We make pool equipment and sell booster pumps, and we want our own pressure-side pool cleaner to run from them: driven by pumped water, collecting debris in its own bag. It is a middle-priced product, so cost counts, but owners expect years of use and spare parts.

1. We expect to sell 100,000 a year.
2. The pump line gives 2 bar and up to 65 L/min at the cleaner. Nothing electrical may go into the water.
3. The supply hose is soft PVC, 15.9 mm bore and 21 mm outside, and comes down from the surface. It must stay on when the cleaner is pulled in by it.
4. It travels at 15 m/min or more on the floor, and climbs walls.
5. If it falls off a wall, it settles on its wheels.
6. It picks up sand, leaves and twigs, and holds 2.3 kg of wet debris. The owner empties it by hand, without tools.
7. It also stirs up fine silt beside its track, so that the pool's filter can take it.
8. The owner can adjust its course to suit the pool's shape.
9. With hose, bag and anything trailing taken off, it fits a carton space of 520 × 270 × 380 mm. It weighs no more than 3.2 kg without the supply hose.
10. It lives in chlorinated water, sun, sand and hair, and must not scratch a vinyl liner.
11. Wheels and their wearing parts are changed with a screwdriver, without opening the body.

We mould, blow and weld plastics, press and machine metal, cut gears, and assemble and water-test. Regular suppliers cast, forge, extrude, sew, foam, coil springs and plate, and sell us seals, bearings and hardware.

The designer's answer:

**What the brief asks in numbers**

- In air with a full bag, the cleaner weighs (2.8 + 2.3) × 9.81 = 50 N. I let one wheel take all of it when the cleaner is set down on the pool's edge.
- In water it weighs about 4.8 N, an estimate. That, plus the debris's weight in water, is what it must lift up a wall.
- 15 m/min on a 175 mm wheel is 27 rpm. I aim for 30 rpm, or 16.5 m/min.

**Decisions**

1. **Three wheels, not four.** Three always touch an uneven floor. A fourth, with a second link to drive it, adds about 0.3 kg and uses most of the slack under 3.2 kg. Two wheels stand on the right, 246 apart. The left one stands between them, 138 behind the front axle. Wheels of 175 leave 71 between the right-hand treads.

2. **A paddle wheel on the drive shaft.** A jet of 10.5 L/min (0.175 kg/s) at 12 m/s strikes vanes 39 from the axis.
   - Stalled: 0.175 × 12 × 0.039 = 0.08 N m.
   - At 444 rpm the vanes move at 1.8 m/s, which leaves 0.07 N m.
   - I estimate the need at 0.05 N m.
   - A turbine of half the radius gives 0.04 N m. It would need about twice the reduction, and so a second gear stage or teeth of half the size.

3. **One gear stage, inside the wheels.** Ten teeth on each end of the shaft drive 148 inside the front and left rims, module 1, so 14.8 to 1. The shaft lies 69 behind the front axle and 69 ahead of the left one. One straight shaft therefore drives both, and both turn the same way. The 12 mm stainless bar is itself the pinion's outside diameter. At the wheels, 0.07 × 14.8 / 0.0875 = 11.8 N is available, more than the tyres can grip, so they slip before the turbine stalls.

4. **A sprung idler for the rear wheel.** Gearing it would need a second pinion 108 from the first and a train between them. Instead, an 80 mm ribbed idler sits in the wedge under the two right-hand tyres.
   - Its spring pushes with 15 N at 11 from the pivot. The idler runs 40.5 from it: 15 × 11 / 40.5 = 4 N upward.
   - The wedge turns that into about 7.6 N on each tyre.
   - The idler's arm floats 1 mm each way on its pin, so it bears equally on both.

5. **Two side jets lift the debris.** The intake bore is 57. One nozzle in its middle, 8 across, would leave 24.5 on each side. Two nozzles entering from the sides, 42° off the bore's axis, leave 41.6 between them. They push 2 × 2.1 × cos 42° = 3.1 N up the tube and press the tyres down with the same force. I estimate 120 L/min of lifted water. The belly runs 10 above the floor: on an 80 mm circle round the mouth that gap has 2,510 mm², close to the bore's 2,550, so the flow keeps its speed under the lip.

6. **A thrust jet in a ball.** Its 4.8 mm nozzle passes 0.298 kg/s at 16.5 m/s, which is 4.9 N. The owner turns it from straight back round to 55° toward the left, and an O-ring's friction holds it.

7. **A float, high and at the rear.** It lifts 1.9 N at 272 above the floor, to bring the cleaner upright as it sinks. But it pulls 187 behind the middle of the right-hand wheels, which tips the nose down. I estimate that this takes the load off the rear wheel at rest, and that the lifting jets press it down again at work; both are to be tested.

8. **A whipping tail for silt.** It is a soft hose with a 3.5 mm jet at its end. Eight soft rings and a foam pad keep the hose off the liner, and a screw throttles it.

9. **Bag on top of the tube.** Debris goes straight up into it. A ledge in the tube's mouth ring holds two latches, which the owner pinches through the cloth neck. Full, the bag pulls 23 N on 2 × 12 × 0.7 mm of catch: 1.4 MPa.

**Holding the gears in mesh**

The shaft's saddles and the dowels for the fixed axles are formed by the same half of the frame's mould, so nothing is adjusted. The mesh runs from 0.2 under to 0.4 over its centre distance. Each axle block is clamped by a steel plate and two 4.2 mm screws. With 50 N on a tyre, the block's cored section sees about 10 MPa, and the two screws together 50 × 39 / 6 = 325 N.

**Water ways**

There are no electric cables; one cord ties the bag, near its top, to a collar on the supply hose. The feed pipe plugs through the deck on an O-ring into a manifold. From there two short hoses run to the lifting jets and a third runs over the deck to the turbine. Each barb points the way its hose leaves. The supply hose goes on a 16.4 mm spigot, and a nut with an internal thread bites 0.8 into it. Estimated flow in L/min: thrust 18, three equal jets 31.5, tail 6.5, in all 56.

**Making**

- *Frame, shells, throat, manifold, elbows, turbine cover:* moulded ASA, for sunlight. Frame, shells and covers have walls of 2.4 to 2.8, with draft. The shaft's flat shield is moulded ABS.
- *Wheels, idler, axles, turbine, small fittings:* moulded acetal, which slides well when wet. Threads in the stubs and on the wheel screws are cut afterwards.
- *Vacuum tube, mouth ring, feed pipe:* moulded PVC. Tube and pipe need long cores, so their bores taper.
- *Tyres and wear rings:* moulded TPU. The tyre is a channel stretched 0.5 on the rim's radius.
- *Float:* two HDPE mouldings, welded on a hot plate, so each ends in a flat land.
- *Shaft:* stainless 316 bar, necked, hobbed and cross-drilled. *Spacers:* sawn PVC tube.
- *Plates and straps:* blanked from stainless 316. *Idler spring:* coiled from stainless 316. *Scrubber:* moulded open-cell foam.
- *Bag:* die-cut and formed cloth, sewn to a moulded PP collar.
- *Bought:* ten open acetal ball bearings with glass balls, hoses, O-rings, pins, screws, ties and zip. The bearings run flooded, so there are no shaft seals.

**Assembly**

1. Join manifold, thrust jet, throat and short hoses on the bench, then cement the manifold up into the frame.
2. Pin the turbine to its shaft, add spacers and bearings, and strap it into the saddles. Add shield and turbine cover.
3. Screw on feed pipe and vacuum tube, and connect the turbine's hose.
4. Clamp the axles. Screw on the idler's swing mount from below, then the bottom shell.
5. Fit bearings, tyres, wheels and idler.
6. Lower the top cover over both pipes, and add mouth ring and float.
7. Fit tail, supply hose and bag, and count the wheel's turns under water.

For service, one slotted screw frees each wheel. The top cover is slower: bag, hose and its nut, tail and its throttle screw, float and mouth ring come off first.

**Check against the brief**

| Need | Verdict |
|---|---|
| 100,000 a year | Suited to moulding and blanking; cost not costed |
| 2 bar, 65 L/min, no electrics | No electrics: met. Flow estimated at 56 L/min, to be tested |
| Hose stays on | To be tested |
| 15 m/min | 16.5 at 444 rpm; turbine load to be tested |
| Climbs walls | To be tested. With the jet straight back, 4.9 N thrust + 1.5 N grip − 4.8 N weight leaves 1.6 N, before the drag of bag and hose and the debris's weight. At 55° the jet lifts only 4.9 × cos 55° = 2.8 N, 0.5 N too little: missed there, so the ball needs a stop at a smaller angle, or a larger nozzle |
| Settles on its wheels | To be tested |
| 2.3 kg of debris | To be tested: the catches see only 1.4 MPa, but seams and filling are unproven, as is the pick-up of sand, leaves and twigs |
| Emptied without tools | Met |
| Stirs up silt | To be tested |
| Adjustable course | The ball jet turns through 55°, to the left only; its effect on the course is to be tested |
| 520 × 270 × 380 | Met: 455 over float and front tyre, 238 over wheel screws, 338 to the spigot's top |
| 3.2 kg | Met: 2.8 kg |
| Chlorine, sun, sand, hair | To be tested, as are the years of use |
| Liner not scratched | To be tested; the domed plastic wheel screws stand 1.1 outside the tyres |
| Wheel parts by screwdriver | Met for wheels, idler, tyres and bearings; the axles are held inside the body |

**Weak spots still open**

- Hard lumps much over 10 mm thick, such as acorns, do not get under the belly. Raising it would slow the flow at the mouth. Twigs that thick stay out too; the buyer must say whether that will do.
- The idler's travel takes up roughly 1 mm of tyre wear. After that the rear wheel loses its drive until the tyres are changed. If that comes too soon, the arm's upper stop must be raised.
- The manifold is cemented in, so a damaged one means a new frame. Owners expect spare parts: it needs a screwed, sealed joint, or the buyer's consent to sell both as one.

design.py (build123d, millimetres) builds the pieces and their assembly, and ends with product, the parts list, where each made piece names the folder of its shop programs. Its other words: bodies: what moves as one, the first standing still; joins: how the copies of a body hold; joints: a tree, each at 0 in the pose drawn; holds_by: the pair that keeps a setting, or hand, or load; flexible: thin and springy; stops: copies that meet at the end of a range; couples: gears, screws, belts and cables; rolls: how it runs on the floor; springs: their two ends; cables: drawn only; order: each copy with the way it comes from, and how far; show: about six seconds of the product at work; comes_out: pulls right out; slack: loose by nature, but captive; along: threaded on before the wire is fixed; flexes: a piece that bends as the hinge; yearly: how many are made in a year; spec: the ratings, loads, sizes and flows of such a product; turn: leaves its place by turning; drives: what moves each axis; tools: tool points with their payload. Part 1 of 3:

FILE: design.py
"""Three-wheeled pressure-side pool cleaner. +x is forward, the two-wheel side is -y."""

import functools
import math
from bisect import bisect
from itertools import accumulate

from build123d import *


DRAFT = 1.0  # degrees, on moulded walls
LEAN = math.tan(math.radians(DRAFT))
CORE_LEAN = 0.011  # 0.6 degrees, on long cores

# Running gear
TYRE_D, TYRE_W, TREAD, TYRE_LIP, TYRE_LIP_D = 175, 26, 2.3, 2.5, 154
TYRE_STRETCH, TYRE_PINCH = 0.5, 0.3  # on the rim's radius, and of each lip on the rim's side; stretched on, the tread stands 0.4 further out
AXLE_Z = TYRE_D / 2
WHEELBASE = 246
FACE_Y = 115.5  # outer face of wheels and idler
RIM_W, WEB, WHEEL_WALL = TYRE_W - 2 * TYRE_LIP, 3, 2.4
RIM_R = TYRE_D / 2 - TREAD
RIBS, RIB_R, RIB_T = 12, 60, 2
IDLER_D, IDLER_W, IDLER_RIBS, IDLER_Z = 80, 19, 72, 54  # its spring sets the nip: on new tyres it rides 1.2 lower, and it rises as they wear
MODULE, PINION_TEETH, RING_TEETH, SHIFT, TOOTH_W = 1, 10, 148, 0.3, 8
PINION_BACKLASH, RING_BACKLASH = 0.1, 0.2  # the mesh runs from 0.2 under to 0.4 over its centre distance
MESH = MODULE * (RING_TEETH - PINION_TEETH) / 2
FRONT_X, REAR_X = WHEELBASE / 2, -WHEELBASE / 2
SHAFT_X = FRONT_X - MESH
LEFT_X = SHAFT_X - MESH
WHEEL_BEARING = (12, 28, 8)  # 6001: bore, outside, width
SHAFT_BEARING = (12, 21, 5)  # 6801
BEARING_GRIP = 0.01  # their bores lie on the minus side
HUB_D, HUB_Y, HUB_SHOULDER = 33, 93, 3
HUB_LIP, END_FLOAT = 1, 0.3
SEAT_END = HUB_Y + 2 * WHEEL_BEARING[2] + HUB_SHOULDER
STUB_END = SEAT_END + END_FLOAT
WASHER_D, WASHER_T = 26, 2.2
WHEEL_SCREW_D, WHEEL_SCREW_PITCH, WHEEL_SCREW_L, WHEEL_SCREW_HEAD, WHEEL_SCREW_H = 8, 1.25, 20, 24, 4.6
WHEEL_SCREW_NECK, WHEEL_SCREW_CORE = 4, 2.6  # the plain length under its head, and its cored hole
WHEEL_SCREW_COLLAR = (8.6, 0.5)  # what stays of the moulded shank, and centres the washer: diameter, length
STUB_CORE_D, STUB_THREAD_L, STUB_MOUTH = WHEEL_SCREW_D - 1.2, 20, (8.3, 2.5)  # mouth: a counterbore for the screw's plain neck
# The swirl recesses: each outline runs from its tip back to it
SWIRL_DEPTH = 1
WHEEL_SWIRL = ([(44, 44), (54, 31), (62, 13), (63, -5), (58, -16), (46, -20), (31, -16), (21, -9), (21, -4), (28, 2), (37, 13), (42, 28)],
               [(9, 60), (23, 58), (35, 51), (39, 41), (36, 28), (28, 21), (21, 25), (16, 42)])
IDLER_SWIRL = ([(-13, 34), (-2, 37), (12, 35), (22, 28), (21, 18), (14, 12), (8, 17), (0, 27)],
               [(-29, 22), (-24, 28), (-16, 31), (-8, 27), (-5, 22), (-9, 21), (-17, 22)])

# Axle blocks, their plates and pockets: x from the stub, y outward
BLOCK_X, BLOCK_Y, BLOCK_T, BLOCK_R = (-23, 8), 66, 10, 5.5
AXLE_SCREWS_X, AXLE_SCREW_Y, AXLE_BOSS_H = (0, -16), 72, 15.5
DOWEL_D, DOWEL_H, DOWEL_PLAY = 7, 3, 0.1  # round each screw; moulded with the shaft's saddles, they set the mesh
PLATE_W, PLATE_L, PLATE_T, CORNER_R = 30, 19, 1.5, 1.5
FLANGE_Y, FLANGE_D, STUB_ROOT_D = 86.8, 28, 12
POCKET_Z = AXLE_Z - BLOCK_T / 2

# The idler's swing axle, its mount and its spring: x from the stub, y outward
SWING_X, SWING_CORE_Y = (-18, 7), 83
SWING_Y, SWING_RANGE = 64.5, (-3, 4)  # about a pin along x: degrees up and down
SWING_FLOAT, SWING_EAR, SWING_PIN_D = 1, 4, 3  # it floats along the pin, and so bears equally on both tyres
SWING_PLAY, SWING_GRIP = 0.12, 0.03  # on the pin's radius: in the axle, in its mount
MOUNT_X = (SWING_X[0] - SWING_FLOAT - SWING_EAR, SWING_X[1] + SWING_FLOAT + SWING_EAR)
MOUNT_Y, MOUNT_T, MOUNT_RECESS = (47, 80), 3.4, 1
MOUNT_SCREWS_X, MOUNT_SCREW_Y, MOUNT_BOSS_D = (-13.5, -1), 53, 10.4
# The spring's 15 N lift the idler by 4 N, which the wedge between the tyres turns into 8 N on each; driving forward draws it further in
SPRING_AT, SPRING_D, SPRING_WIRE, SPRING_COILS, SPRING_FREE, SPRING_POCKET = (sum(SWING_X) / 2, 75.5), 8, 0.8, 4, 15, 7.5

# Body: a trapezoid in plan, (x, y, corner radius) from the right front corner
HALF_W = 85
PLAN = [(157, -HALF_W, 9), (87, HALF_W, 8), (-61, HALF_W, 10), (-178, -HALF_W, 10)]
WALL = 2.8
BELLY_Z, SEAM_Z, DECK_Z, RIM_Z = 10, 70, 98, 106
UNDER_Z = DECK_Z - WALL
LIP_H, LIP_INSET = 2.4, 1.5
RAMP = [(-2, 62), (103, BELLY_Z)]  # the belly rises to the front wall: distance behind that wall, height
BELLY_R, BELLY_DRAFT, BELLY_PILOT_Z = 6, 2, SEAM_Z + 15
BELLY_SCREWS = [(116, -47), (22, 42), (-129, -43)]
WINDOWS = [(-47, -7, 35, 51), (-68, -56, 37, 52), (-84, -76, 37, 45), (-64, -56, 60, 72), (2, 14, 58, 74), (8, 16, -79, -69), (-58, -48, -79, -71), (-98, -90, -78, -62), (-86, -78, -78, -62)]
TUBE_WINDOW = (-33, -15, -77, -61)  # vents in the deck, and the way for the turbine's tube
POST_X, POST_Z = 28, 170

# Turbine and its shaft
SHAFT_D, SHAFT_END, NECK_D, NECK_Y = 12, 111, 8, (84, 99)
SHAFT_BEARING_Y = 75.5
TROUGH_R = 9
TURBINE_Y, TURBINE_W, TURBINE_R, DRUM_R, VANES = -47.5, 20, 43, 30, 12
TURBINE_HUB_D, TURBINE_HUB = 16, (-12, 21)
CROSS_PIN_D, CROSS_PIN_AT = 3, 16
WELL_R, WELL_W = 45.5, 25
SPACER_D, SPACER_WALL, SPACER_PLAY = 15, 1.2, 0.25
STRAP_L, STRAP_W, STRAP_T, STRAP_PITCH = 48, 10, 1.2, 38
SHIELD_W, SHIELD_T, SHIELD_SCREW_Y = 25, 2.5, 60
HOOD_WALL, HOOD_FRONT, HOOD_STEP_Z = 2.4, 51, 119
HOOD_SCREWS = [(SHAFT_X - 31, -68.5), (SHAFT_X + 31, -68.5), (SHAFT_X + 21, -26.5)]
NOZZLE_X, NOZZLE_Z = SHAFT_X + 39, 142

# Vacuum tube and feed pipe, both on the spine
SPINE_Y, TUBE_X, PIPE_X = -13, -29, -96
INTAKE_D = 57
TUBE_SEAM_Z, TUBE_TOP_Z = 248, 280
TUBE_ROWS = [(31.3, DECK_Z), (32.6, 150), (34.4, 187), (37.2, 218), (38.6, TUBE_SEAM_Z)]  # outer radius, height
MOUTH_R, MOUTH_RIB, MOUTH_BAND = 39.2, (2.8, 6), (0.4, 2.6)  # band: how far it is set in, height
OVAL, DOT = (217, 12, 9), (243.5, 1.8)  # height, radii
ARROW = [(15, 237), (22, 238), (27.5, 241), (29.5, 239.5), (30, 246), (23.5, 245.5), (25, 244), (20.5, 240)]  # x, height
LEDGE_R, LEDGE_Z, LEDGE_GAP = 34.6, (259, 262), 16
BAYONET_R, BAYONET_H, BAYONET_TURN, LUG_W, LUG_H, DETENT_X = 37.3, 9, 18, 8, 3, -2.6  # the mouth ring comes off to free the cover
FOOT_R, FOOT_ANGLES, FOOT_T = 44, (0, 120, 240), 5
FIN_X, FIN_Z, FIN_SCREWS_Z, FIN_T, FIN_RECESS = -76, (187, 245), (194, 238), 3.4, 1
PIPE_D, PIPE_SHOULDER_Z, SPIGOT_D, PIPE_TOP_Z, PIPE_WAIST = 20.4, 298, 16.4, 338, (11.4, 250)  # the spigot takes 5/8 inch hose, and stretches it 3%
PIPE_SCREW_Y, PIPE_FOOT_T, GUSSET_H = 29, 4, 26
HOSE_STOP_D, HOSE_STOP_Z = 17.8, 317
PORT_D, PORT_L, PORT_GLAND = 18, 7, 2.4  # the pipe's lower spigot, which centres it and carries its O-ring
ARM_Z, ARM_D, ARM_L = 272, 11, 60
ARM_GROOVE_AT, ARM_SLIT = 4, (2, 18)  # the float snaps on the arm's slit end
TAIL_Z, TAIL_PORT_D, TAIL_PORT_L, TAIL_SCREW_AT, TAIL_BOSS, TAIL_SCREW_OUT = 223, 13, 28, 19.5, 13.5, 3.5
TAIL_THREAD = (6, 5)  # M6, and its core hole
FLOAT_X, FLOAT_L, FLOAT_D, FLOAT_WALL, FLOAT_HOLE_D = -187, 114, 67, 4.5, 11
FLOAT_HOLE_L = 45  # with the wall it sets the float's lift, 1.9 N

# Water under the deck
CUP_D, CUP_Z, CUP_TOP = 26, 24, 93.5
JET_Z, JET_R, JET_TILT, JET_D, ELBOW_D, ELBOW_L = 32, 40, 42, 4, 8, 25
HOSE_D, HOSE_BORE, BARB_L, BARB_BORE = 12, 9, 14, 6.6
ELBOW_BARB_AT, ELBOW_SHOULDER, ELBOW_FLAT = 6.5, 6.5, 1.8
ELBOW_BODY_D, JET_SEAT_W = 10.8, 14
BARB_AT, BARB_ROOT_D, BEND_R, BEND = 15, 11, 41, 45  # each jet's hose is one arc of 3.4 diameters between its barbs
TURBINE_BARB = (-BEND, 6, 50)  # heading, offset to its left, height
TURBINE_ROUTE = [(-48, -52, 59), (-29, -67, 85), (-19, -69, 104), (25, -58, 140)]  # no bend is under 4 diameters
THROAT_D, THROAT_Z, THROAT_TOP, THROAT_SKIRT, SOCKET_H = 63, 24.5, UNDER_Z - 0.4, 3.5, 9
KEY_W, KEY_H, KEY_PLAY = 2.4, 3, 0.1  # manifold, throat and elbows each go in one way only
BELL_R, BELL_WALL, BELL_TOP = INTAKE_D / 2 + 0.7, 2.6, THROAT_Z
REAR_ANGLE, THRUST_AIM = 180 - BEND, 170  # the thrust jet's socket, square to the barbs for the mould's slides, and its nozzle as it is set
THRUST_Z, THRUST_AT, BALL_D, THRUST_L, THRUST_D = 51, 22.5, 18, 27, 4.8
RETAINER_T, RETAINER_PITCH, BALL_PLAY = 3.4, 28, 0.12
O_RING, O_RING_SQUEEZE = (17.5, 1.5), 0.3  # inside diameter, cord

# Top cover. Spine: x, height, half width of its flat. Shoulders: y, height
COVER_WALL = 2.4
SPINE = [(-165, 110, 24), (-140, 152, 25), (-122, 168, 26), (-105, 178, 27), (-80, 184, 28), (-29, 187, 28), (13, 188, 26), (49, 181, 17), (72, 171, 14), (95, 157, 13), (113, 140, 13), (132, 106, 13), (170, 30, 13)]
SHOULDERS = [(-90, 166), (-58, 169), (-32, 161), (-13, 157), (12, 153), (45, 158), (90, 158)]
COLLAR_R, FLANK = 46, 2.8  # the spine widens round the tube; slope of its sides
NOSE = [(-90, 70, 2.2), (-13, 66, 2.2), (50, 52, 2.5), (90, 44, 2.8)]  # y, the run over which the shoulders fall to the rim, fullness
TAIL_RUN, SIDE_RUN = 62, 20
SCOOPS = [(-66, 34, 30, 19), (40, 36, 26, 7)]  # beside the tube: y, half length, half width, depth
COVER_HOLE_R = 39.5

# Bag, in its own plane: along it from the tube's axis, height
BAG_TURN, CLOTH = 25, 1
SLEEVE_R, SLEEVE_Z, SLEEVE_LAP = 35.2, (266, 332), 17  # its ends lap by so many degrees, 10 mm
BAG_LOWER_EDGE = [(-41, 325), (-69, 335), (-120, 351), (-165, 367), (-203, 380)]
BAG_REAR_EDGE = [(-203, 380), (-194, 414), (-192, 460), (-188, 524), (-185, 580), (-191, 635)]
BAG_UPPER_EDGE = [(-191, 635), (-145, 635), (-101, 631), (-66, 618), (-25, 593), (14, 582), (47, 562), (67, 529), (75, 490), (68, 436), (53, 398), (45, 364), (42, 325)]
BAG_BELLY = [(322, -36.2, 36.2, 36.2), (334, -36.2, 36.2, 36.2), (356, -58, 37, 31), (385, -104, 40, 24), (420, -134, 53, 19), (460, -140, 63, 17), (500, -140, 64, 15), (535, -138, 53, 12), (565, -134, 26, 8), (590, -128, -42, 4), (612, -120, -86, 0.3)]  # height, rear, front, half thickness
BINDING_W = 7
COLLAR_TOP, COLLAR_FOOT, LATCH_W, LATCH_Z = TUBE_TOP_Z + 2, 228, 14, (236, 298)  # the bag's collar; a latch's root and tip
ZIP_AT, ZIP_Z, ZIP_W = -166, (380, 624), 26
FEED_HOSE_D, FEED_HOSE_BORE, FEED_HOSE_Z = 21, 15.9, (HOSE_STOP_Z, 668)
NUT_Z, NUT_H, NUT_AF = 315, 15, 26
NUT_WAIST, NUT_LEAD, NUT_CREST_D, NUT_ARC = 10, 8, 19.4, 170  # its two-start thread: height, lead, bore, degrees of each start
TIE_COLLAR_Z, TIE_COLLAR_H, TIE_COLLAR_D, TIE_LUG = 622, 38, 28, (9, 20)  # lug: width, reach
TIE_EYE = TIE_COLLAR_D / 2 + 4.5

# Tail
TAIL_D, RING_D, RING_W, RING_PLAY, COLLAR_D, COLLAR_L = 13, 31, 10, 0.6, 19.5, 21
FLUTES, FLUTE_R, FLUTE_DEPTH = 10, 1, 0.25  # along the hose
TAIL_FALL = [(-178, -15, 212), (-213, -22, 180)]
TAIL_RINGS = [(-273, -52, 103), (-298, -131, 34), (-239, -227, 16), (-128, -292, 16), (0, -296, 16), (122, -266, 16), (220, -194, 16)]  # each between two collars
LAST_RING = (252, -111, 24.5)
SCRUBBER_D, SCRUBBER_L, TIP_D, TIP_L = 48, 70, 16, 38
TAIL_BORE, TAIL_PORT_BORE, TAIL_JET_D, TIP_STEM_D = 8, 5.2, 3.5, 11

# Tapping screws: diameter, length
DECK_SCREW, AXLE_SCREW, BELLY_SCREW, FIN_SCREW, JET_SCREW = (3.5, 13), (4.2, 25), (4.2, 16), (3.5, 9.5), (2.9, 13)


# ---------------------------------------------------------------- shapes that many pieces use

def polar(radius, angle, centre=(0, 0)):
    return (centre[0] + radius * math.cos(math.radians(angle)), centre[1] + radius * math.sin(math.radians(angle)))


def level(z):
    return Plane.XY.offset(z)


def outline(points, plane=Plane.XY):
    """A polygon; a corner (u, v, radius) is rounded."""
    with BuildSketch(plane) as sketch:
        corners = [p[:2] for p in points]
        area = sum(a[0] * b[1] - a[1] * b[0] for a, b in zip(corners, corners[1:] + corners[:1]))
        Polygon(*(corners if area > 0 else corners[::-1]), align=None)
        for u, v, radius in (p for p in points if len(p) == 3):
            fillet(sketch.vertices().sort_by_distance((u, v, 0))[0], radius)
    return sketch.sketch


def oblong(x0, x1, y0, y1, radius, plane=Plane.XY):
    return outline([(x0, y0, radius), (x1, y0, radius), (x1, y1, radius), (x0, y1, radius)], plane)


def hull(circles, plane=Plane.XY):
    """The outline drawn taut round a row of circles (u, v, radius)."""
    with BuildSketch(plane) as sketch:
        for u, v, radius in circles:
            with Locations((u, v)):
                Circle(radius)
        for a, b in zip(circles, circles[1:]):
            way = math.degrees(math.atan2(b[1] - a[1], b[0] - a[0]))
            spread = math.degrees(math.acos((a[2] - b[2]) / math.dist(a[:2], b[:2])))
            add(outline([polar(c[2], way + side * spread, c) for c, side in ((a, -1), (b, -1), (b, 1), (a, 1))]))
    return sketch.sketch


def turned(points, plane=Plane.XY):
    """The profile (radius, height) revolved about the plane's z."""
    with BuildPart() as solid:
        revolve(outline(points, Plane.XZ), Axis.Z)
    return solid.part.moved(plane.location)


def prism(sketch, height, taper=0.0, both=False):
    with BuildPart() as solid:
        for way in (1, -1) if both else (1,):
            extrude(sketch, way * height, taper=taper)
    return solid.part


def peg(x, y, z0, z1, d, lean=LEAN):
    """An upright boss or hole, d across at z0, that narrows toward z1."""
    return turned([(0, z0), (d / 2, z0), (d / 2 - lean * abs(z1 - z0), z1), (0, z1)], Plane((x, y, 0)))


def along(origin, direction):
    return Plane(origin=origin, z_dir=direction)


def pilot(screw):
    return round(0.8 * screw[0], 1)


def clearance(screw):
    return screw[0] + 0.4


def barb(start, bore=HOSE_BORE):
    """Outer profile of a barb for a hose of that bore, from its root."""
    r = bore / 2 + 0.15
    return [(r, start), (r, start + BARB_L - 5), (r + 0.5, start + BARB_L - 4.5), (r - 0.4, start + BARB_L)]


def barb_bore(plane, start, end, d=BARB_BORE):
    return turned([(0, start), (d / 2 - (end - start) * CORE_LEAN, start), (d / 2, end), (0, end)], plane)


def eased(rows, column=1):
    """A smooth curve through a column of a table, by its first column."""
    xs, ys = [r[0] for r in rows], [r[column] for r in rows]
    rates = [(d - c) / (b - a) for a, b, c, d in zip(xs, xs[1:], ys, ys[1:])]
    slopes = [rates[0], *(2 * p * q / (p + q) if p * q > 0 else 0 for p, q in zip(rates, rates[1:])), rates[-1]]

    def value(x):
        k = min(max(bisect(xs, x) - 1, 0), len(xs) - 2)
        h = xs[k + 1] - xs[k]
        t = min(max((x - xs[k]) / h, 0), 1)
        return (1 + 2 * t) * (1 - t) ** 2 * ys[k] + t * (1 - t) ** 2 * h * slopes[k] + t * t * (3 - 2 * t) * ys[k + 1] + t * t * (t - 1) * h * slopes[k + 1]
    return value


def spaced(points, count, weight=lambda p: 1):
    """Points at even steps along a fine polyline, closer where the weight is high."""
    run = [0, *accumulate((b - a).length * weight(a) for a, b in zip(points, points[1:]))]
    spots = [(min(bisect(run, s := run[-1] * k / count) - 1, len(points) - 2), s) for k in range(count + 1)]
    return [points[i] + (points[i + 1] - points[i]) * ((s - run[i]) / (run[i + 1] - run[i])) for i, s in spots]


def plan(inset, z):
    """The body's outline, set in from the seam."""
    corners = []
    for before, (x, y, radius), after in zip(PLAN[-1:] + PLAN, PLAN, PLAN[1:] + PLAN):
        a, b = (Vector(p[0] - x, p[1] - y).normalized() for p in (before, after))
        shift = (a + b) * (inset / abs(a.cross(b).Z))
        corners.append((x + shift.X, y + shift.Y, radius - inset))
    return outline(corners, level(z))


def behind(wall, x, y):
    """Distance inside a wall of the plan: 0 front, 1 left, 2 rear, 3 right."""
    (ax, ay, _), (bx, by, _) = PLAN[wall], PLAN[(wall + 1) % 4]
    return ((bx - ax) * (y - ay) - (by - ay) * (x - ax)) / math.hypot(bx - ax, by - ay)


# ---------------------------------------------------------------- top cover

SPINE_HEIGHT, SPINE_WIDTH, SHOULDER_HEIGHT, NOSE_RUN, NOSE_FULLNESS = eased(SPINE), eased(SPINE, 2), eased(SHOULDERS), eased(NOSE), eased(NOSE, 2)
COVER_INSET = (RIM_Z - SEAM_Z) * LEAN


def blend(a, b, size):
    """The greater of two heights, filleted where they cross."""
    return (a + b + math.hypot(a - b, size)) / 2


def fall(distance, run, fullness):
    """0 at a wall, rising as a superellipse to 1 at run from it; it starts at 3 degrees of draft or more."""
    t = min(max(distance / run, 0), 1)
    start = 0.004
    foot = (1 - (1 - start) ** fullness) ** (1 / fullness)
    return ((1 - ((1 - start) * (1 - t)) ** fullness) ** (1 / fullness) - foot) / (1 - foot)


def cover_height(x, y, edge):
    """Two shoulders with a scoop in each, and the spine blended on them. edge: the distance from the rim."""
    front, left, rear, right = (behind(k, x, y) - COVER_INSET for k in range(4))
    crest = SHOULDER_HEIGHT(y) - sum(depth * math.exp(-abs((x - TUBE_X) / length) ** 2.6 - ((y - at) / width) ** 2) for at, length, width, depth in SCOOPS)
    shoulder = (crest - RIM_Z) * fall(front, NOSE_RUN(y), NOSE_FULLNESS(y)) * fall(rear, TAIL_RUN, 2.1) * fall(min(left, right), SIDE_RUN, 2.6)
    outside = -blend(SPINE_WIDTH(x) - math.hypot(y - SPINE_Y, 3), COLLAR_R - math.hypot(x - TUBE_X, y - SPINE_Y), 7)
    spine = (SPINE_HEIGHT(x) - RIM_Z - blend(0, FLANK * outside, 7)) * fall(rear, 40, 2) * fall(front, 30, 2)
    return RIM_Z + (shoulder + blend(0, spine - shoulder, 7) * min(shoulder / 30, 1) ** 1.5) * fall(edge, 2.5, 2)


@functools.cache
def cover_sections(around=132, up=40):
    """Ribs of the cover's skin, from the rim in to the tube."""
    rim, centre = plan(COVER_INSET, RIM_Z).wire(), Vector(TUBE_X, SPINE_Y, RIM_Z)
    fine = [rim.position_at(k / 1200) for k in range(1201)]

    def detail(p):
        corner = min(math.dist((p.X, p.Y), c[:2]) for c in PLAN)
        return 1 + 1.6 * math.exp(-(corner / 22) ** 2) + 0.7 * math.exp(-((p.Y - SPINE_Y) / 35) ** 2)
    ribs = []
    for foot in spaced(fine, around, detail)[:-1]:
        way, run = (centre - foot).normalized(), (centre - foot).length - 30
        steps = [run * (k / 260) ** 2 for k in range(261)]
        rib = [Vector((p := foot + way * s).X, p.Y, cover_height(p.X, p.Y, s)) for s in steps]
        ribs.append(spaced(rib, up))
    return ribs


@functools.cache
def cover_body(wall=0.0):
    """The cover as one solid; with wall, the room inside it."""
    ribs, rings = cover_sections(), []
    for k in range(len(ribs[0])):
        ring = []
        for before, rib, after in zip(ribs[-1:] + ribs, ribs, ribs[1:] + ribs):
            normal = (after[k] - before[k]).cross(rib[min(k + 1, len(rib) - 1)] - rib[max(k - 1, 0)]).normalized()
            p = rib[k] - normal * math.copysign(wall, normal.Z)
            ring.append(Vector(p.X, p.Y, RIM_Z - bool(wall) if k == 0 else SPINE_HEIGHT(TUBE_X) - wall if k == len(rib) - 1 else p.Z))
        rings.append(Wire([Edge.make_spline(ring, periodic=True, parameters=list(range(len(ring) + 1)))]))
    return Solid.make_loft(rings)


@functools.cache
def keyhole():
    """The opening for the vacuum tube, the fins and the feed pipe."""
    with BuildSketch(level(RIM_Z + 4)) as opening:
        with Locations((TUBE_X, SPINE_Y)):
            Circle(COVER_HOLE_R - 0.8)
        add(hull([(PIPE_X - 18, SPINE_Y - 5, 10.6), (PIPE_X - 12, SPINE_Y + 1, 11.4), (PIPE_X, SPINE_Y, 13), (TUBE_X, SPINE_Y, 13)]))
        fillet(opening.vertices().filter_by(lambda v: abs(math.dist((v.X, v.Y), (TUBE_X, SPINE_Y)) - COVER_HOLE_R + 0.8) < 0.01 and v.X < TUBE_X), 6)
    return prism(opening.sketch, 90, -0.7)


def screw_well():
    return peg(POST_X, SPINE_Y, 195, POST_Z + COVER_WALL, 10.4)


@functools.cache
def cover_room():
    with BuildPart() as room:
        add(cover_body(COVER_WALL))
        add(peg(POST_X, SPINE_Y, 195, POST_Z, 14.4), mode=Mode.SUBTRACT)
    return room.part


def make_top_cover():
    with BuildPart() as cover:
        add(cover_body())
        add(cover_room(), mode=Mode.SUBTRACT)
        add(keyhole(), mode=Mode.SUBTRACT)
        add(screw_well(), mode=Mode.SUBTRACT)
        add(peg(POST_X, SPINE_Y, POST_Z - 1, POST_Z + 4, 4.5, 0), mode=Mode.SUBTRACT)
    return cover.part


# ---------------------------------------------------------------- frame and bottom shell

def channel(radius, y0, y1, top=RIM_Z + 6):
    """A round-bottomed channel about the turbine shaft, open upward, with draft on sides and ends."""
    flare = radius + (top - AXLE_Z) * LEAN
    with BuildPart() as solid:
        with BuildSketch(Plane.XZ.offset(-y1 - 5)):
            with BuildLine():
                ThreePointArc(polar(radius, 180 + DRAFT, (SHAFT_X, AXLE_Z)), (SHAFT_X, AXLE_Z - radius), polar(radius, -DRAFT, (SHAFT_X, AXLE_Z)))
                Polyline(polar(radius, -DRAFT, (SHAFT_X, AXLE_Z)), (SHAFT_X + flare, top), (SHAFT_X - flare, top), polar(radius, 180 + DRAFT, (SHAFT_X, AXLE_Z)))
            make_face()
        extrude(amount=y1 - y0 + 10)
        up, down = (top - AXLE_Z + 1) * CORE_LEAN, (radius + 1) * CORE_LEAN
        ends = [(y0 + down, AXLE_Z - radius - 1), (y1 - down, AXLE_Z - radius - 1), (y1 + up, top + 1), (y0 - up, top + 1)]
        extrude(outline(ends, Plane.YZ), 200, mode=Mode.INTERSECT)
    return solid.part


def swing_stop(y, angle):
    """How far from the idler's axis a stop at y meets the swing axle, when that has swung so far."""
    return BLOCK_T / 2 / math.cos(math.radians(angle)) + (y - SWING_Y) * math.tan(math.radians(abs(angle)))


MOUNT_FLOOR = round(swing_stop(MOUNT_Y[1], SWING_RANGE[1]), 1)  # under the idler's axis
MOUNT_SEAT_Z = IDLER_Z - MOUNT_FLOOR - MOUNT_RECESS
MOUNT_PILOT_Z = MOUNT_SEAT_Z + BELLY_SCREW[1] - 1
TONGUE_Z = IDLER_Z + swing_stop(HALF_W - 0.5, SWING_RANGE[0])
POCKETS = [(FRONT_X, -1), (LEFT_X, 1), (REAR_X, -1)]  # stub x, side
AXLE_SCREWS = [(x + dx, side * AXLE_SCREW_Y) for x, side in POCKETS for dx in AXLE_SCREWS_X]
MOUNT_SCREWS = [(x, -MOUNT_SCREW_Y) for x in MOUNT_SCREWS_X]
STRAP_SCREWS = [(SHAFT_X + dx * STRAP_PITCH / 2, side * SHAFT_BEARING_Y) for side in (-1, 1) for dx in (-1, 1)]
SHIELD_SCREWS = [(SHAFT_X + dx * STRAP_PITCH / 2, SHIELD_SCREW_Y) for dx in (-1, 1)]
FOOT_SCREWS = [polar(FOOT_R, a, (TUBE_X, SPINE_Y)) for a in FOOT_ANGLES]
PIPE_SCREWS = [(PIPE_X, SPINE_Y + side * PIPE_SCREW_Y) for side in (-1, 1)]
DECK_SCREWS = STRAP_SCREWS + SHIELD_SCREWS + HOOD_SCREWS + FOOT_SCREWS + PIPE_SCREWS


def hollows(grow, top):
    """Turbine well, shaft trough, bearing saddles and axle pockets, grown by a wall."""
    half = SHAFT_BEARING[2] / 2 + 0.15 + grow
    shapes = [channel(WELL_R + grow, TURBINE_Y - WELL_W / 2 - grow, TURBINE_Y + WELL_W / 2 + grow, top), channel(TROUGH_R + grow, -HALF_W - 5, HALF_W + 5, top)]
    shapes += [channel(SHAFT_BEARING[1] / 2 + grow, side * SHAFT_BEARING_Y - half, side * SHAFT_BEARING_Y + half, top) for side in (-1, 1)]
    for x, side in POCKETS:
        y0, y1 = sorted((side * (BLOCK_Y - 1 - grow), side * (HALF_W + 8)))
        floor = oblong(x + BLOCK_X[0] - 2 - grow, x + BLOCK_X[1] + 2 + grow, y0, y1, 1 + grow, level(POCKET_Z - grow))
        shapes.append(prism(floor, top - POCKET_Z + grow, -DRAFT))
    return shapes


def frame_room(wall, top):
    """The room under the deck; with a thinner wall, where the mould's halves meet."""
    with BuildPart() as room:
        extrude(plan(wall - LEAN, SEAM_Z - 1), top - SEAM_Z + 1, taper=DRAFT)
        add(hollows(wall, DECK_Z + 1), mode=Mode.SUBTRACT)
    return room.part


def shield_outline(grow, z):
    half, bar = SHIELD_W / 2 + grow, STRAP_L / 2 + grow
    y0, y1, y2 = TURBINE_Y + WELL_W / 2 + HOOD_WALL + 0.5, SHIELD_SCREW_Y - 9 - grow, SHIELD_SCREW_Y + 9 + grow
    right = [(half, y0), (half, y1, 1), (bar, y1, 2 + grow), (bar, y2, 2 + grow)]
    return outline([(SHAFT_X + p[0], *p[1:]) for p in right] + [(SHAFT_X - p[0], *p[1:]) for p in right[::-1]], level(z))


def tube_feet(grow, plane):
    with BuildSketch(plane) as feet:
        for angle in FOOT_ANGLES:
            x, y = polar(FOOT_R, angle)
            add(hull([(x, y, 6 + grow), (0.72 * x, 0, 13 + grow) if abs(y) > 1 else (0.5 * x, 0, 10 + grow)]))
    return feet.sketch


def key(diameter, top, foot, grow=0.0):
    """A rib on the +y side of a tube; grown, the notch for it in the tube's socket."""
    half, r = KEY_W / 2 + grow, diameter / 2
    return prism(oblong(-half, half, r - 1.2, r + 1.8 + 10 * grow, 0.3, level(top + 3 * grow)), foot - top - 3 * grow, -0.6)


def port():
    """The way through the deck for the feed pipe's spigot, with the gland of its O-ring."""
    guide, gland, floor = PORT_D / 2 + 0.1, PORT_D / 2 + O_RING[1] - O_RING_SQUEEZE, DECK_Z - PORT_GLAND
    return turned([(0, CUP_TOP - 1), (guide, CUP_TOP - 1), (guide, floor), (gland, floor), (gland, DECK_Z - 0.6), (gland + 0.35, DECK_Z), (0, DECK_Z)], Plane((PIPE_X, SPINE_Y, 0)))


AT_TUBE, AT_PIPE = Location((TUBE_X, SPINE_Y, 0)), Location((PIPE_X, SPINE_Y, 0))
AT_MANIFOLD = AT_PIPE * Rotation(0, 0, REAR_ANGLE)
SOCKETS = [(AT_TUBE, THROAT_D, UNDER_Z), (AT_MANIFOLD, CUP_D, CUP_TOP)]  # place, diameter, floor


def make_frame():
    with BuildPart() as frame:
        # Skirt, deck and rim
        extrude(plan(0, SEAM_Z), RIM_Z - SEAM_Z, taper=DRAFT)
        extrude(plan(WALL + 0.8, DECK_Z), RIM_Z - DECK_Z + 1, taper=-DRAFT, mode=Mode.SUBTRACT)
        add(frame_room(WALL, UNDER_Z), mode=Mode.SUBTRACT)
        extrude(plan(LIP_INSET - 0.1, SEAM_Z), LIP_H + 0.3, mode=Mode.SUBTRACT)  # rebate for the bottom shell's lip
        # The turbine well hangs below the skirt
        add(hollows(WALL, DECK_Z - 1)[0])
        add(hollows(WALL, DECK_Z - 1)[1] & prism(plan(0.5, SEAM_Z), 40, DRAFT))
        # Tabs that locate the top cover
        with BuildPart(mode=Mode.PRIVATE) as tabs:
            extrude(plan(WALL + 0.55, DECK_Z - 1), RIM_Z - DECK_Z + 3.5, taper=DRAFT)
            extrude(plan(WALL + 2.7, DECK_Z - 1), RIM_Z - DECK_Z + 4, taper=-DRAFT, mode=Mode.SUBTRACT)
            spots = [(x, y) for x, y in ((134, -42), (100, 42), (-146, -46), (-76, 56), (-30, -82), (22, 82))]
            add([peg(x, y, DECK_Z - 2, RIM_Z + 4, 14) for x, y in spots], mode=Mode.INTERSECT)
        add(tabs.part)
        # Low ribs that locate the shield and the vacuum tube
        with BuildSketch(level(DECK_Z)):
            add(shield_outline(2, 0))
            add(shield_outline(0.4, 0), mode=Mode.SUBTRACT)
            add(oblong(0, 120, SHIELD_SCREW_Y + 8, HALF_W, 1), mode=Mode.SUBTRACT)
            add(oblong(SHAFT_X, 120, -40, -19, 1), mode=Mode.SUBTRACT)
            with BuildSketch(mode=Mode.PRIVATE) as ribs:
                add(tube_feet(2, Plane.XY))
                add(tube_feet(0.4, Plane.XY), mode=Mode.SUBTRACT)
                Circle(TUBE_ROWS[0][0] + 3, mode=Mode.SUBTRACT)
            add(ribs.sketch.moved(Location((TUBE_X, SPINE_Y))))
        extrude(amount=1.5)
        # The cover's post, with its gussets
        add(peg(POST_X, SPINE_Y, DECK_Z - 1, POST_Z, 12, CORE_LEAN))
        for side in (-1, 1):
            sections = [oblong(POST_X - t, POST_X + t, *sorted((SPINE_Y + side * 4, SPINE_Y + side * reach)), 0.3, level(z)) for t, reach, z in ((1.1, 16, DECK_Z - 0.5), (0.75, 5.5, DECK_Z + 22))]
            loft(sections, ruled=True)
        # Sockets for the throat and the manifold, and the screw bosses
        add([place * peg(0, 0, UNDER_Z + 1, floor - SOCKET_H, d + 4.8) for place, d, floor in SOCKETS])
        add(prism(oblong(PIPE_X - 1, PIPE_X + 1, PIPE_SCREWS[0][1], PIPE_SCREWS[1][1], 0.3, level(UNDER_Z + 1)), -SOCKET_H, 0.7))  # it ties the pipe's screws to the manifold's socket
        add([peg(x, y, UNDER_Z + 1, DECK_Z - DECK_SCREW[1], 7.4) for x, y in DECK_SCREWS])
        add([peg(x, y, POCKET_Z - 1, POCKET_Z - AXLE_BOSS_H, 9) for x, y in AXLE_SCREWS])
        add([peg(x, y, UNDER_Z + 1, MOUNT_SEAT_Z, MOUNT_BOSS_D) for x, y in MOUNT_SCREWS])
        # The swing mount's bosses are tied to each other and to a tongue of the skirt, which is the swing axle's upper stop
        add(prism(oblong(*MOUNT_SCREWS_X, -MOUNT_SCREW_Y - 1.2, 1.2 - MOUNT_SCREW_Y, 0.3, level(UNDER_Z + 1)), IDLER_Z - UNDER_Z - 1, 0.6))
        add([prism(oblong(x - 1.2, x + 1.2, 1.5 - HALF_W, y - 3, 0.3, level(UNDER_Z + 1)), TONGUE_Z + 1 - UNDER_Z - 1, 0.6) for x, y in MOUNT_SCREWS])
        extrude(oblong(SWING_X[0] - SWING_FLOAT, SWING_X[1] + SWING_FLOAT, 0.3 - HALF_W, WALL - HALF_W, 0.5, level(SEAM_Z + 3)), TONGUE_Z - SEAM_Z - 3, taper=0.7)
        add([peg(x, y, UNDER_Z + 1, SEAM_Z, 9.4) for x, y in BELLY_SCREWS])
        add(hollows(0, RIM_Z + 6), mode=Mode.SUBTRACT)
        add([peg(x, y, POCKET_Z, POCKET_Z + DOWEL_H, DOWEL_D) for x, y in AXLE_SCREWS])
        # Holes
        holes = [peg(x, y, DECK_Z + 2, DECK_Z - DECK_SCREW[1] - 1, pilot(DECK_SCREW) + 0.2, CORE_LEAN) for x, y in DECK_SCREWS]
        holes += [peg(x, y, POCKET_Z + DOWEL_H + 1, POCKET_Z - AXLE_BOSS_H - 1, pilot(AXLE_SCREW) + 0.3, CORE_LEAN) for x, y in AXLE_SCREWS]
        holes += [peg(x, y, MOUNT_SEAT_Z - 1, MOUNT_PILOT_Z + 1, pilot(BELLY_SCREW) + 0.2, CORE_LEAN) for x, y in MOUNT_SCREWS]
        holes += [peg(x, y, DECK_Z + 1, MOUNT_PILOT_Z, 5.8, CORE_LEAN) for x, y in MOUNT_SCREWS]
        holes += [peg(x, y, SEAM_Z - 1, BELLY_PILOT_Z + 1, pilot(BELLY_SCREW) + 0.2, CORE_LEAN) for x, y in BELLY_SCREWS]
        holes += [peg(x, y, DECK_Z + 1, BELLY_PILOT_Z, 5.2, CORE_LEAN) for x, y in BELLY_SCREWS]
        holes += [peg(POST_X, SPINE_Y, UNDER_Z - 1, POST_Z - 13, 7.4, CORE_LEAN), peg(POST_X, SPINE_Y, POST_Z + 1, POST_Z - 10, 5, 0)]
        holes += [place * peg(0, 0, floor - SOCKET_H - 1, floor, d + 0.5, CORE_LEAN) for place, d, floor in SOCKETS]
        add(holes, mode=Mode.SUBTRACT)
        add([place * key(d, floor - SOCKET_H + KEY_H, floor - SOCKET_H - 1, KEY_PLAY) for place, d, floor in SOCKETS], mode=Mode.SUBTRACT)
        add([peg(TUBE_X, SPINE_Y, UNDER_Z - 1, DECK_Z + 2, INTAKE_D, 0), port()], mode=Mode.SUBTRACT)
        add([prism(oblong(*w, 1.5, level(UNDER_Z - 0.5)), WALL + 1) for w in (*WINDOWS, TUBE_WINDOW)], mode=Mode.SUBTRACT)
        add(well_drain(), mode=Mode.SUBTRACT)
    return frame.part


def well_drain():
    # The spent water leaves at the bottom of the well
    return prism(oblong(SHAFT_X - 16, SHAFT_X + 16, TURBINE_Y - 9, TURBINE_Y + 9, 3, level(AXLE_Z - WELL_R - 6)), 14, -DRAFT)


@functools.cache
def belly(inset):
    """The bottom shell as one solid, set in from its skin."""
    (ax, ay, _), (bx, by, _) = PLAN[:2]
    back = Vector(ay - by, bx - ax).normalized()
    (d0, z0), (d1, z1) = RAMP
    rise = inset * math.hypot(1, (z0 - z1) / (d1 - d0))
    keel = [(-20, z0 + (z0 - z1) * (20 + d0) / (d1 - d0) + rise), (d1 + (rise - inset) * (d1 - d0) / (z0 - z1), z1 + inset, 130 - inset), (400, z1 + inset)]
    with BuildPart() as solid:
        extrude(plan(inset, SEAM_Z), -SEAM_Z, taper=BELLY_DRAFT)
        extrude(outline([(-20, SEAM_Z + 20), *keel, (400, SEAM_Z + 20)], Plane((ax, ay, 0), back, back.cross(Vector(0, 0, 1)))), 300, both=True, mode=Mode.INTERSECT)
        floor = [f for f in solid.faces() if f.normal_at().Z < -0.5]
        fillet([e for f in floor for e in f.edges() if sum(e in g.edges() for g in floor) == 1], BELLY_R - inset)
    return solid.part


THRUST = Plane((PIPE_X, SPINE_Y, THRUST_Z), (0, 0, 1), (*polar(1, REAR_ANGLE), 0))  # z out through the rear wall, x up


def belly_notches():
    """Notches in the rim for the idler's axle and the thrust jet."""
    x0, x1, z = SWING_X[0] - SWING_FLOAT - 1, SWING_X[1] + SWING_FLOAT + 1, IDLER_Z - MOUNT_FLOOR - 1.2
    axle = outline([(x0, z, 1), (x1, z, 1), (x1 + 0.5, SEAM_Z + 6), (x0 - 0.5, SEAM_Z + 6)], Plane.XZ.offset(HALF_W - 8))
    z = -RETAINER_PITCH / 2 - 6
    jet = outline([(z, -13, 10), (SEAM_Z + 6 - THRUST_Z, -13.8), (SEAM_Z + 6 - THRUST_Z, 13.8), (z, 13, 10)], THRUST.offset(THRUST_AT - 5))
    return [prism(axle, 12), prism(jet, 14)]


def make_bottom_shell():
    # The underside and its fastening
    mouth, r = Plane((TUBE_X, SPINE_Y, 0)), BELL_R
    with BuildPart() as room:
        add(belly(WALL))
        add([peg(x, y, 0, SEAM_Z + 1, 16) for x, y in BELLY_SCREWS], mode=Mode.SUBTRACT)
        add(turned([(0, 0), (r + 16, 0), (r + 16, BELLY_Z + WALL - 0.5), (r + 3.2, BELLY_Z + WALL + 1.5, 6), (r + BELL_WALL, BELL_TOP), (0, BELL_TOP)], mouth), mode=Mode.SUBTRACT)
    with BuildPart() as shell:
        add(belly(0))
        add(room.part, mode=Mode.SUBTRACT)
        with BuildSketch(level(SEAM_Z)):  # the lip inside the frame's skirt
            add(plan(LIP_INSET + 0.1, 0))
            add(plan(WALL, 0), mode=Mode.SUBTRACT)
        extrude(amount=LIP_H)
        add(turned([(0, 0), (r + 15, 0), (r + 15, BELLY_Z - 0.5), (r + 0.6, BELLY_Z + 1.5, 8.5), (r, BELL_TOP + 1), (0, BELL_TOP + 1)], mouth), mode=Mode.SUBTRACT)  # the intake's bell mouth
        add([peg(x, y, 0, SEAM_Z - WALL, 11.4) for x, y in BELLY_SCREWS], mode=Mode.SUBTRACT)
        add([peg(x, y, SEAM_Z - 4, SEAM_Z + 1, clearance(BELLY_SCREW), 0) for x, y in BELLY_SCREWS], mode=Mode.SUBTRACT)
        add([prism(oblong(x, x + 4, -68, -40, 1.9, level(BELLY_Z - 1)), WALL + 2) for x in (-100, -91, -82)], mode=Mode.SUBTRACT)  # drains
        add(belly_notches(), mode=Mode.SUBTRACT)
    return shell.part


# ---------------------------------------------------------------- wheels and axles

def swirl(petals):
    with BuildSketch(level(-SWIRL_DEPTH)) as sketch:
        for petal in petals:
            with BuildSketch(mode=Mode.PRIVATE) as one:
                with BuildLine():
                    Spline(petal[0], *petal[:0:-1], petal[0])
                make_face()
            with PolarLocations(0, 3):
                add(one.sketch)
    return prism(sketch.sketch, 2)


def hub():
    return peg(0, 0, -1, HUB_Y - HUB_LIP - FACE_Y, HUB_D + 0.4, CORE_LEAN)


def hub_bore():
    """A seat for a 6001 bearing on each side of a shoulder, tighter toward it. The washer keeps both on the stub, and they keep the shoulder between them."""
    r, w, z0, z1 = WHEEL_BEARING[1] / 2, WHEEL_BEARING[2], HUB_Y - FACE_Y, SEAT_END - FACE_Y
    inner = [(r + 0.4, z0 - HUB_LIP), (r, z0), (r - w * CORE_LEAN, z0 + w), (r - 1.2, z0 + w)]
    outer = [(r - 1.2, z1 - w), (r - w * CORE_LEAN, z1 - w), (r, z1), (r + 0.2, z1 + 1), (r + 0.3, -0.6), (r + 0.9, 0)]
    return turned([(0, z0 - HUB_LIP), *inner, *outer, (0, 0)])


def ribs(count, reach, height):
    with BuildPart() as rib:
        extrude(outline([(HUB_D / 2 - 1, -RIB_T / 2), (reach, -RIB_T / 2), (reach, RIB_T / 2), (HUB_D / 2 - 1, RIB_T / 2)], level(1 - WEB)), -height - 1, taper=0.7)
        extrude(outline([(HUB_D / 2, -WEB - height), (reach, -WEB - 1), (reach + 1, -30), (0, -30), (0, -WEB - height)], Plane.XZ), 5, both=True, mode=Mode.SUBTRACT)
    return [place * rib.part for place in PolarLocations(0, count)]


def make_wheel():
    """The axis is z, the outer face on z = 0. A gap of the ring gear lies on +x."""
    pitch_r, slope = MODULE * RING_TEETH / 2, math.tan(math.radians(20))
    tip_r, root_r = pitch_r - (0.8 - SHIFT) * MODULE, pitch_r + (1.15 + SHIFT) * MODULE
    gap = MODULE * (math.pi / 4 + SHIFT * slope) + RING_BACKLASH / 2  # half of it, on the pitch circle
    flank = [(r, math.degrees((gap - (r - pitch_r) * slope) / r)) for r in (tip_r, root_r)]
    lean = (RIM_W - WEB) * CORE_LEAN
    with BuildPart() as wheel:
        add(turned([(0, 0), (RIM_R, 0), (RIM_R - lean, -RIM_W), (RIM_R - WHEEL_WALL + lean, -RIM_W), (RIM_R - WHEEL_WALL, -WEB), (root_r + 2.2, -WEB), (root_r + 2.2 - lean, -RIM_W),
                    (root_r + 0.35, -RIM_W), (root_r + 0.2, -WEB - TOOTH_W), (tip_r - 1, -WEB - TOOTH_W), (tip_r - 1, -WEB), (0, -WEB)]))
        teeth = [polar(r, 360 * k / RING_TEETH + side * half) for k in range(RING_TEETH) for side, half_flank in ((-1, flank), (1, flank[::-1])) for r, half in half_flank]
        extrude(outline(teeth, level(-WEB)), -TOOTH_W - 1, mode=Mode.SUBTRACT)
        add([hub(), *ribs(RIBS, RIB_R, 16)])
        add([hub_bore(), swirl(WHEEL_SWIRL)], mode=Mode.SUBTRACT)
    return wheel.part


def make_tyre():
    """A channel, drawn as it is moulded: smaller and narrower than the rim that it is stretched on."""
    r, lip, seat = TYRE_D / 2, TYRE_LIP_D / 2, RIM_R - TYRE_STRETCH
    z0, z1 = TYRE_LIP, -RIM_W - TYRE_LIP
    return turned([(lip, z0, 1), (r, z0, 3), (r, z1, 3), (lip, z1, 1), (lip, TYRE_PINCH - RIM_W), (seat, -RIM_W), (seat, 0), (lip, -TYRE_PINCH)])


def make_idler():
    r, depth = IDLER_D / 2, 0.9
    ridge = [(r, -0.22), (r, 0.22), (r - depth, 0.44), (r - depth, 0.56)]  # radius, share of a pitch
    with BuildPart() as idler:
        sections = [outline([polar(radius * size, 360 * (k + share) / IDLER_RIBS) for k in range(IDLER_RIBS) for radius, share in ridge], level(z)) for size, z in ((1, -2), (0.99, -IDLER_W))]
        loft(sections, ruled=True)
        add(turned([(0, 0), (r - 1.5, 0), (r - depth - 0.1, -2), (0, -2)]))
        add(peg(0, 0, -IDLER_W - 1, -WEB, IDLER_D - 6.4), mode=Mode.SUBTRACT)
        add([hub(), *ribs(6, r - 3, 14)])
        add([hub_bore(), swirl(IDLER_SWIRL)], mode=Mode.SUBTRACT)
    return idler.part


def make_bearing_inner(size):
    """Inner ring of an open plastic ball bearing, with its balls and cage."""
    bore, outside, width = size
    seat, path, ball = (bore - BEARING_GRIP) / 2, (bore + outside) / 4, (outside - bore) * 0.14
    with BuildPart() as ring:
        add(turned([(seat, 0), (path - 0.75 * ball, 0), (path - 0.75 * ball, width), (seat, width)]))
        add(turned([(path - 0.35 * ball, width / 2 - 0.4), (path + 0.35 * ball, width / 2 - 0.4), (path + 0.35 * ball, width / 2 + 0.4), (path - 0.35 * ball, width / 2 + 0.4)]))
        with Locations((0, 0, width / 2)), PolarLocations(path, 8, 10):
            Sphere(ball)
    return ring.part


def make_bearing_outer(size):
    bore, outside, width = size
    path, ball = (bore + outside) / 4, (outside - bore) * 0.14
    with BuildPart() as ring:
        add(turned([(path + 0.7 * ball, 0), (outside / 2 - 0.3, 0), (outside / 2, 0.3), (outside / 2, width - 0.3), (outside / 2 - 0.3, width), (path + 0.7 * ball, width)]))
        with Locations((0, 0, width / 2)):
            Torus(path, ball + 0.04, mode=Mode.SUBTRACT)
    return ring.part


OUTWARD = Plane((0, 0, 0), (1, 0, 0), (0, 1, 0))  # an axle's z is the product's y


def stub():
    """Dirt flanges, shoulder and journal of an axle."""
    r, y, journal = FLANGE_D / 2, FLANGE_Y, WHEEL_BEARING[0] / 2
    return turned([(0, y - 1.3), (STUB_ROOT_D / 2, y - 1.3), (STUB_ROOT_D / 2, y - 0.3), (r, y + 0.3), (r, y + 1.6), (7, y + 2.1), (7, y + 3.1), (r - 1, y + 3.6), (r - 1, y + 4.9), (7.6, y + 5.4), (7.4, HUB_Y),
                   (journal, HUB_Y), (journal, STUB_END - 0.5), (journal - 0.5, STUB_END), (0, STUB_END)], OUTWARD)

def stub_hole(tapped, floor=FLANGE_Y):
    core, thread, mouth, start = STUB_CORE_D / 2, WHEEL_SCREW_D / 2, STUB_MOUTH[0] / 2, STUB_END - STUB_MOUTH[1]
    tap = [(core, STUB_END - STUB_THREAD_L), (thread, STUB_END - STUB_THREAD_L), (thread, start)] if tapped else [(core, start)]
    return turned([(0, floor), (core, floor), *tap, (mouth, start), (mouth, STUB_END), (0, STUB_END)], OUTWARD)


def block_holes():
    """A round hole for the dowel behind the stub, a long one for the other, and a cored hole between them."""
    d = DOWEL_D + DOWEL_PLAY - BLOCK_T * LEAN
    with BuildPart() as holes:
        for way in (1, -1):
            with BuildSketch():
                with Locations((AXLE_SCREWS_X[0], AXLE_SCREW_Y)):
                    Circle(d / 2)
                with Locations((AXLE_SCREWS_X[1], AXLE_SCREW_Y)):
                    SlotOverall(d + 0.4, d)
                with Locations((sum(AXLE_SCREWS_X) / 2, AXLE_SCREW_Y)):
                    SlotOverall(7, 3, 90)
            extrude(amount=way * (BLOCK_T / 2 + 1), taper=-DRAFT)
    return holes.part


def make_axle(tapped=True):
    """The stub lies along +y, at its distance from the middle of the track."""
    x0, x1 = BLOCK_X
    with BuildPart() as axle:
        add(prism(outline([(x0, BLOCK_Y, BLOCK_R), (x1, BLOCK_Y, BLOCK_R), (x1, FLANGE_Y - 1, 1.5), (x0, FLANGE_Y - 1, 1.5)]), BLOCK_T / 2, DRAFT, both=True))
        for way in (1, -1):  # cored from both sides, beside a rib behind the stub
            add([prism(oblong(*span, AXLE_SCREW_Y + 5.8, FLANGE_Y - 3.5, 1, level(way * 1.4)), way * BLOCK_T / 2, -DRAFT) for span in ((x0 + 2.5, -1.5), (1.5, x1 - 2.5))], mode=Mode.SUBTRACT)
        add(stub())
        add([block_holes(), stub_hole(tapped)], mode=Mode.SUBTRACT)
    return axle.part


SWING_PIN = Plane((0, SWING_Y, 0), (0, 1, 0), (1, 0, 0))
SPRING_SEAT = BLOCK_T / 2 - SPRING_POCKET
SPRING_L = MOUNT_FLOOR - SPRING_SEAT


def pin_hole(radius):
    return turned([(0, MOUNT_X[0] - 1), (radius, MOUNT_X[0] - 1), (radius, MOUNT_X[1] + 1), (0, MOUNT_X[1] + 1)], SWING_PIN)


def spring_pocket(grow=0.0):
    (x, y), half = SPRING_AT, SPRING_D / 2 + SWING_FLOAT + 0.3 + grow
    return prism(oblong(x - half, x + half, y - half, y + half, 1, level(SPRING_SEAT - grow)), SPRING_POCKET + 1, -DRAFT)


def make_swing_axle(tapped=True):
    # The idler's axle: an arm, rounded about its pin, with a pocket for the spring. Its z points down
    half, (x0, x1), end = BLOCK_T / 2, SWING_X, FLANGE_Y - 1
    with BuildPart() as axle:
        add(prism(oblong(x0, x1, SWING_Y - half - 1, end, 1), half + 1, DRAFT, both=True))
        extrude(hull([(SWING_Y, 0, half), (end + half, 0, half)], Plane.YZ), 40, both=True, mode=Mode.INTERSECT)
        add([prism(oblong(x, x + 2.2, SWING_Y + 4, y, 1), half + 1, -DRAFT, both=True) for x, y in ((x0 + 2.4, end - 2.4), (x1 - 4.6, SWING_CORE_Y - 2.2))], mode=Mode.SUBTRACT)
        add(stub())
        add([stub_hole(tapped, SWING_CORE_Y), spring_pocket(), pin_hole(SWING_PIN_D / 2 + SWING_PLAY)], mode=Mode.SUBTRACT)
    return axle.part


def make_swing_mount():
    # A tray with two ears for the pin. Its floor seats the spring and is the swing axle's lower stop. Its z points down
    (x0, x1), (y0, y1), sole = MOUNT_X, MOUNT_Y, MOUNT_FLOOR + MOUNT_T
    with BuildPart() as mount:
        extrude(outline([(x0, SWING_Y - 7, 6), (x0 + SWING_EAR, y0, 4), (x1 - SWING_EAR, y0, 4), (x1, SWING_Y - 7, 6), (x1, y1, 1), (x0, y1, 1)], level(sole)), -sole - BLOCK_T, taper=0.6)
        ears = [(y0 - 1, sole), (y0 - 1, MOUNT_FLOOR), (MOUNT_SCREW_Y - 1, MOUNT_FLOOR), (SWING_Y - 4, -4.5, 4), (SWING_Y + 4, -4.5, 4), (y1 - 2, MOUNT_FLOOR), (y1 + 1, MOUNT_FLOOR), (y1 + 1, sole)]
        extrude(outline(ears, Plane.YZ), 40, both=True, mode=Mode.INTERSECT)
        extrude(oblong(x0 + SWING_EAR, x1 - SWING_EAR, y0 - 5, y1 + 5, 1, level(MOUNT_FLOOR)), -2 * BLOCK_T, taper=-0.6, mode=Mode.SUBTRACT)
        add(peg(*SPRING_AT, MOUNT_FLOOR, MOUNT_FLOOR - 2.5, SPRING_D - 2 * SPRING_WIRE - 0.6))
        add(peg(*SPRING_AT, sole, MOUNT_FLOOR - 0.5, 2.6), mode=Mode.SUBTRACT)
        # The frame's bosses stand in its recesses
        seat_d = MOUNT_BOSS_D - 2 * LEAN * (UNDER_Z + 1 - MOUNT_SEAT_Z) + 0.2
        add([peg(x, MOUNT_SCREW_Y, MOUNT_FLOOR - 1, MOUNT_FLOOR + MOUNT_RECESS, seat_d) for x in MOUNT_SCREWS_X], mode=Mode.SUBTRACT)
        add([peg(x, MOUNT_SCREW_Y, MOUNT_FLOOR, sole + 1, clearance(BELLY_SCREW), 0) for x in MOUNT_SCREWS_X], mode=Mode.SUBTRACT)
        add(pin_hole(SWING_PIN_D / 2 - SWING_GRIP), mode=Mode.SUBTRACT)
    return mount.part


def make_idler_spring():
    # A coil spring at its fitted length
    r = SPRING_D / 2
    return turned([(r - SPRING_WIRE, 0), (r, 0), (r, SPRING_L), (r - SPRING_WIRE, SPRING_L)])


PLATE_HOLES = [(x - sum(AXLE_SCREWS_X) / 2, AXLE_SCREW_Y - BLOCK_Y - PLATE_L / 2) for x in AXLE_SCREWS_X]


def make_axle_plate():
    with BuildPart() as plate:
        with BuildSketch():
            RectangleRounded(PLATE_W, PLATE_L, CORNER_R)
            with Locations(*PLATE_HOLES):
                Circle(clearance(AXLE_SCREW) / 2, mode=Mode.SUBTRACT)
        extrude(amount=PLATE_T)
    return plate.part


def make_wheel_washer():
    """Its step is clamped on the axle's end, and keeps the inner ring only."""
    r, hole = WASHER_D / 2, WHEEL_SCREW_D / 2 + 0.5
    return turned([(hole, 0), (7.8, 0), (8.3, 0.6), (r, 0.6), (r, WASHER_T), (hole, WASHER_T)])


def make_wheel_screw(threaded=True):
    """Domed and slotted. Its M8-6g thread runs freely, and runs out without a relief. The head bears on z = 0, on the washer, which doesn't turn."""
    r, shank, core, end = WHEEL_SCREW_HEAD / 2, WHEEL_SCREW_D / 2, WHEEL_SCREW_CORE / 2, -WHEEL_SCREW_L
    collar, foot = WHEEL_SCREW_COLLAR[0] / 2, -WHEEL_SCREW_COLLAR[1]
    stem = [(shank - 0.9, end), (shank, end + 0.9), (shank, foot - (collar - shank)), (collar, foot)] if threaded else [(collar + end * CORE_LEAN, end)]
    with BuildPart() as screw:
        with BuildSketch(Plane.XZ):
            with BuildLine():
                Polyline((0, WHEEL_SCREW_H), (0, 0), (core, 0), (core - end * CORE_LEAN, end), *stem, (collar, 0), (r, 0), (r, 1.6))
                TangentArc((0, WHEEL_SCREW_H), (r, 1.6), tangent=(1, 0))
            make_face()
        revolve(axis=Axis.Z)
        extrude(oblong(-7, 7, -0.8, 0.8, 0.3, level(WHEEL_SCREW_H - 2.2)), 3, mode=Mode.SUBTRACT)
    return screw.part


# ---------------------------------------------------------------- turbine

def make_shaft():
    """Drawn bar, 12 h9; the axis is z. A pinion is cut on each end."""
    r, pitch_r = SHAFT_D / 2, MODULE * PINION_TEETH / 2
    base_r, root_r = pitch_r * math.cos(math.radians(20)), pitch_r - (1.25 - SHIFT) * MODULE

    def involute(radius):
        angle = math.acos(min(base_r / radius, 1))
        return math.tan(angle) - angle

    def half_gap(radius):
        tooth = (MODULE * (math.pi / 2 + 2 * SHIFT * math.tan(math.radians(20))) - PINION_BACKLASH) / (2 * pitch_r) + involute(pitch_r) - involute(radius)
        return 180 / PINION_TEETH - math.degrees(tooth)
    half = [(r, NECK_Y[0] - 1), (NECK_D / 2, NECK_Y[0] + 3), (NECK_D / 2, NECK_Y[1]), (r, NECK_Y[1]), (r, SHAFT_END - 0.5), (r - 0.5, SHAFT_END), (0, SHAFT_END)]
    with BuildSketch() as gap:
        with BuildLine():
            flanks = [[polar(radius, side * half_gap(radius)) for radius in (base_r, pitch_r, (pitch_r + r) / 2, r + 0.2)] for side in (-1, 1)]
            for flank in flanks:
                Spline(*flank)
            Polyline(flanks[0][0], polar(root_r, -half_gap(base_r)), polar(root_r, half_gap(base_r)), flanks[1][0])
            Polyline(flanks[0][-1], (r + 1, 0), flanks[1][-1])
        make_face()
    with BuildPart() as shaft:
        add(turned([(x, -z) for x, z in half[::-1]] + half))
        for z in (NECK_Y[1], -SHAFT_END):
            with BuildSketch(level(z)):
                with PolarLocations(0, PINION_TEETH, 180 / PINION_TEETH):
                    add(gap.sketch)
            extrude(amount=SHAFT_END - NECK_Y[1], mode=Mode.SUBTRACT)
        with Locations((0, 0, TURBINE_Y + CROSS_PIN_AT)):
            Cylinder(CROSS_PIN_D / 2, 2 * SHAFT_D, rotation=(0, 90, 0), mode=Mode.SUBTRACT)
    return shaft.part
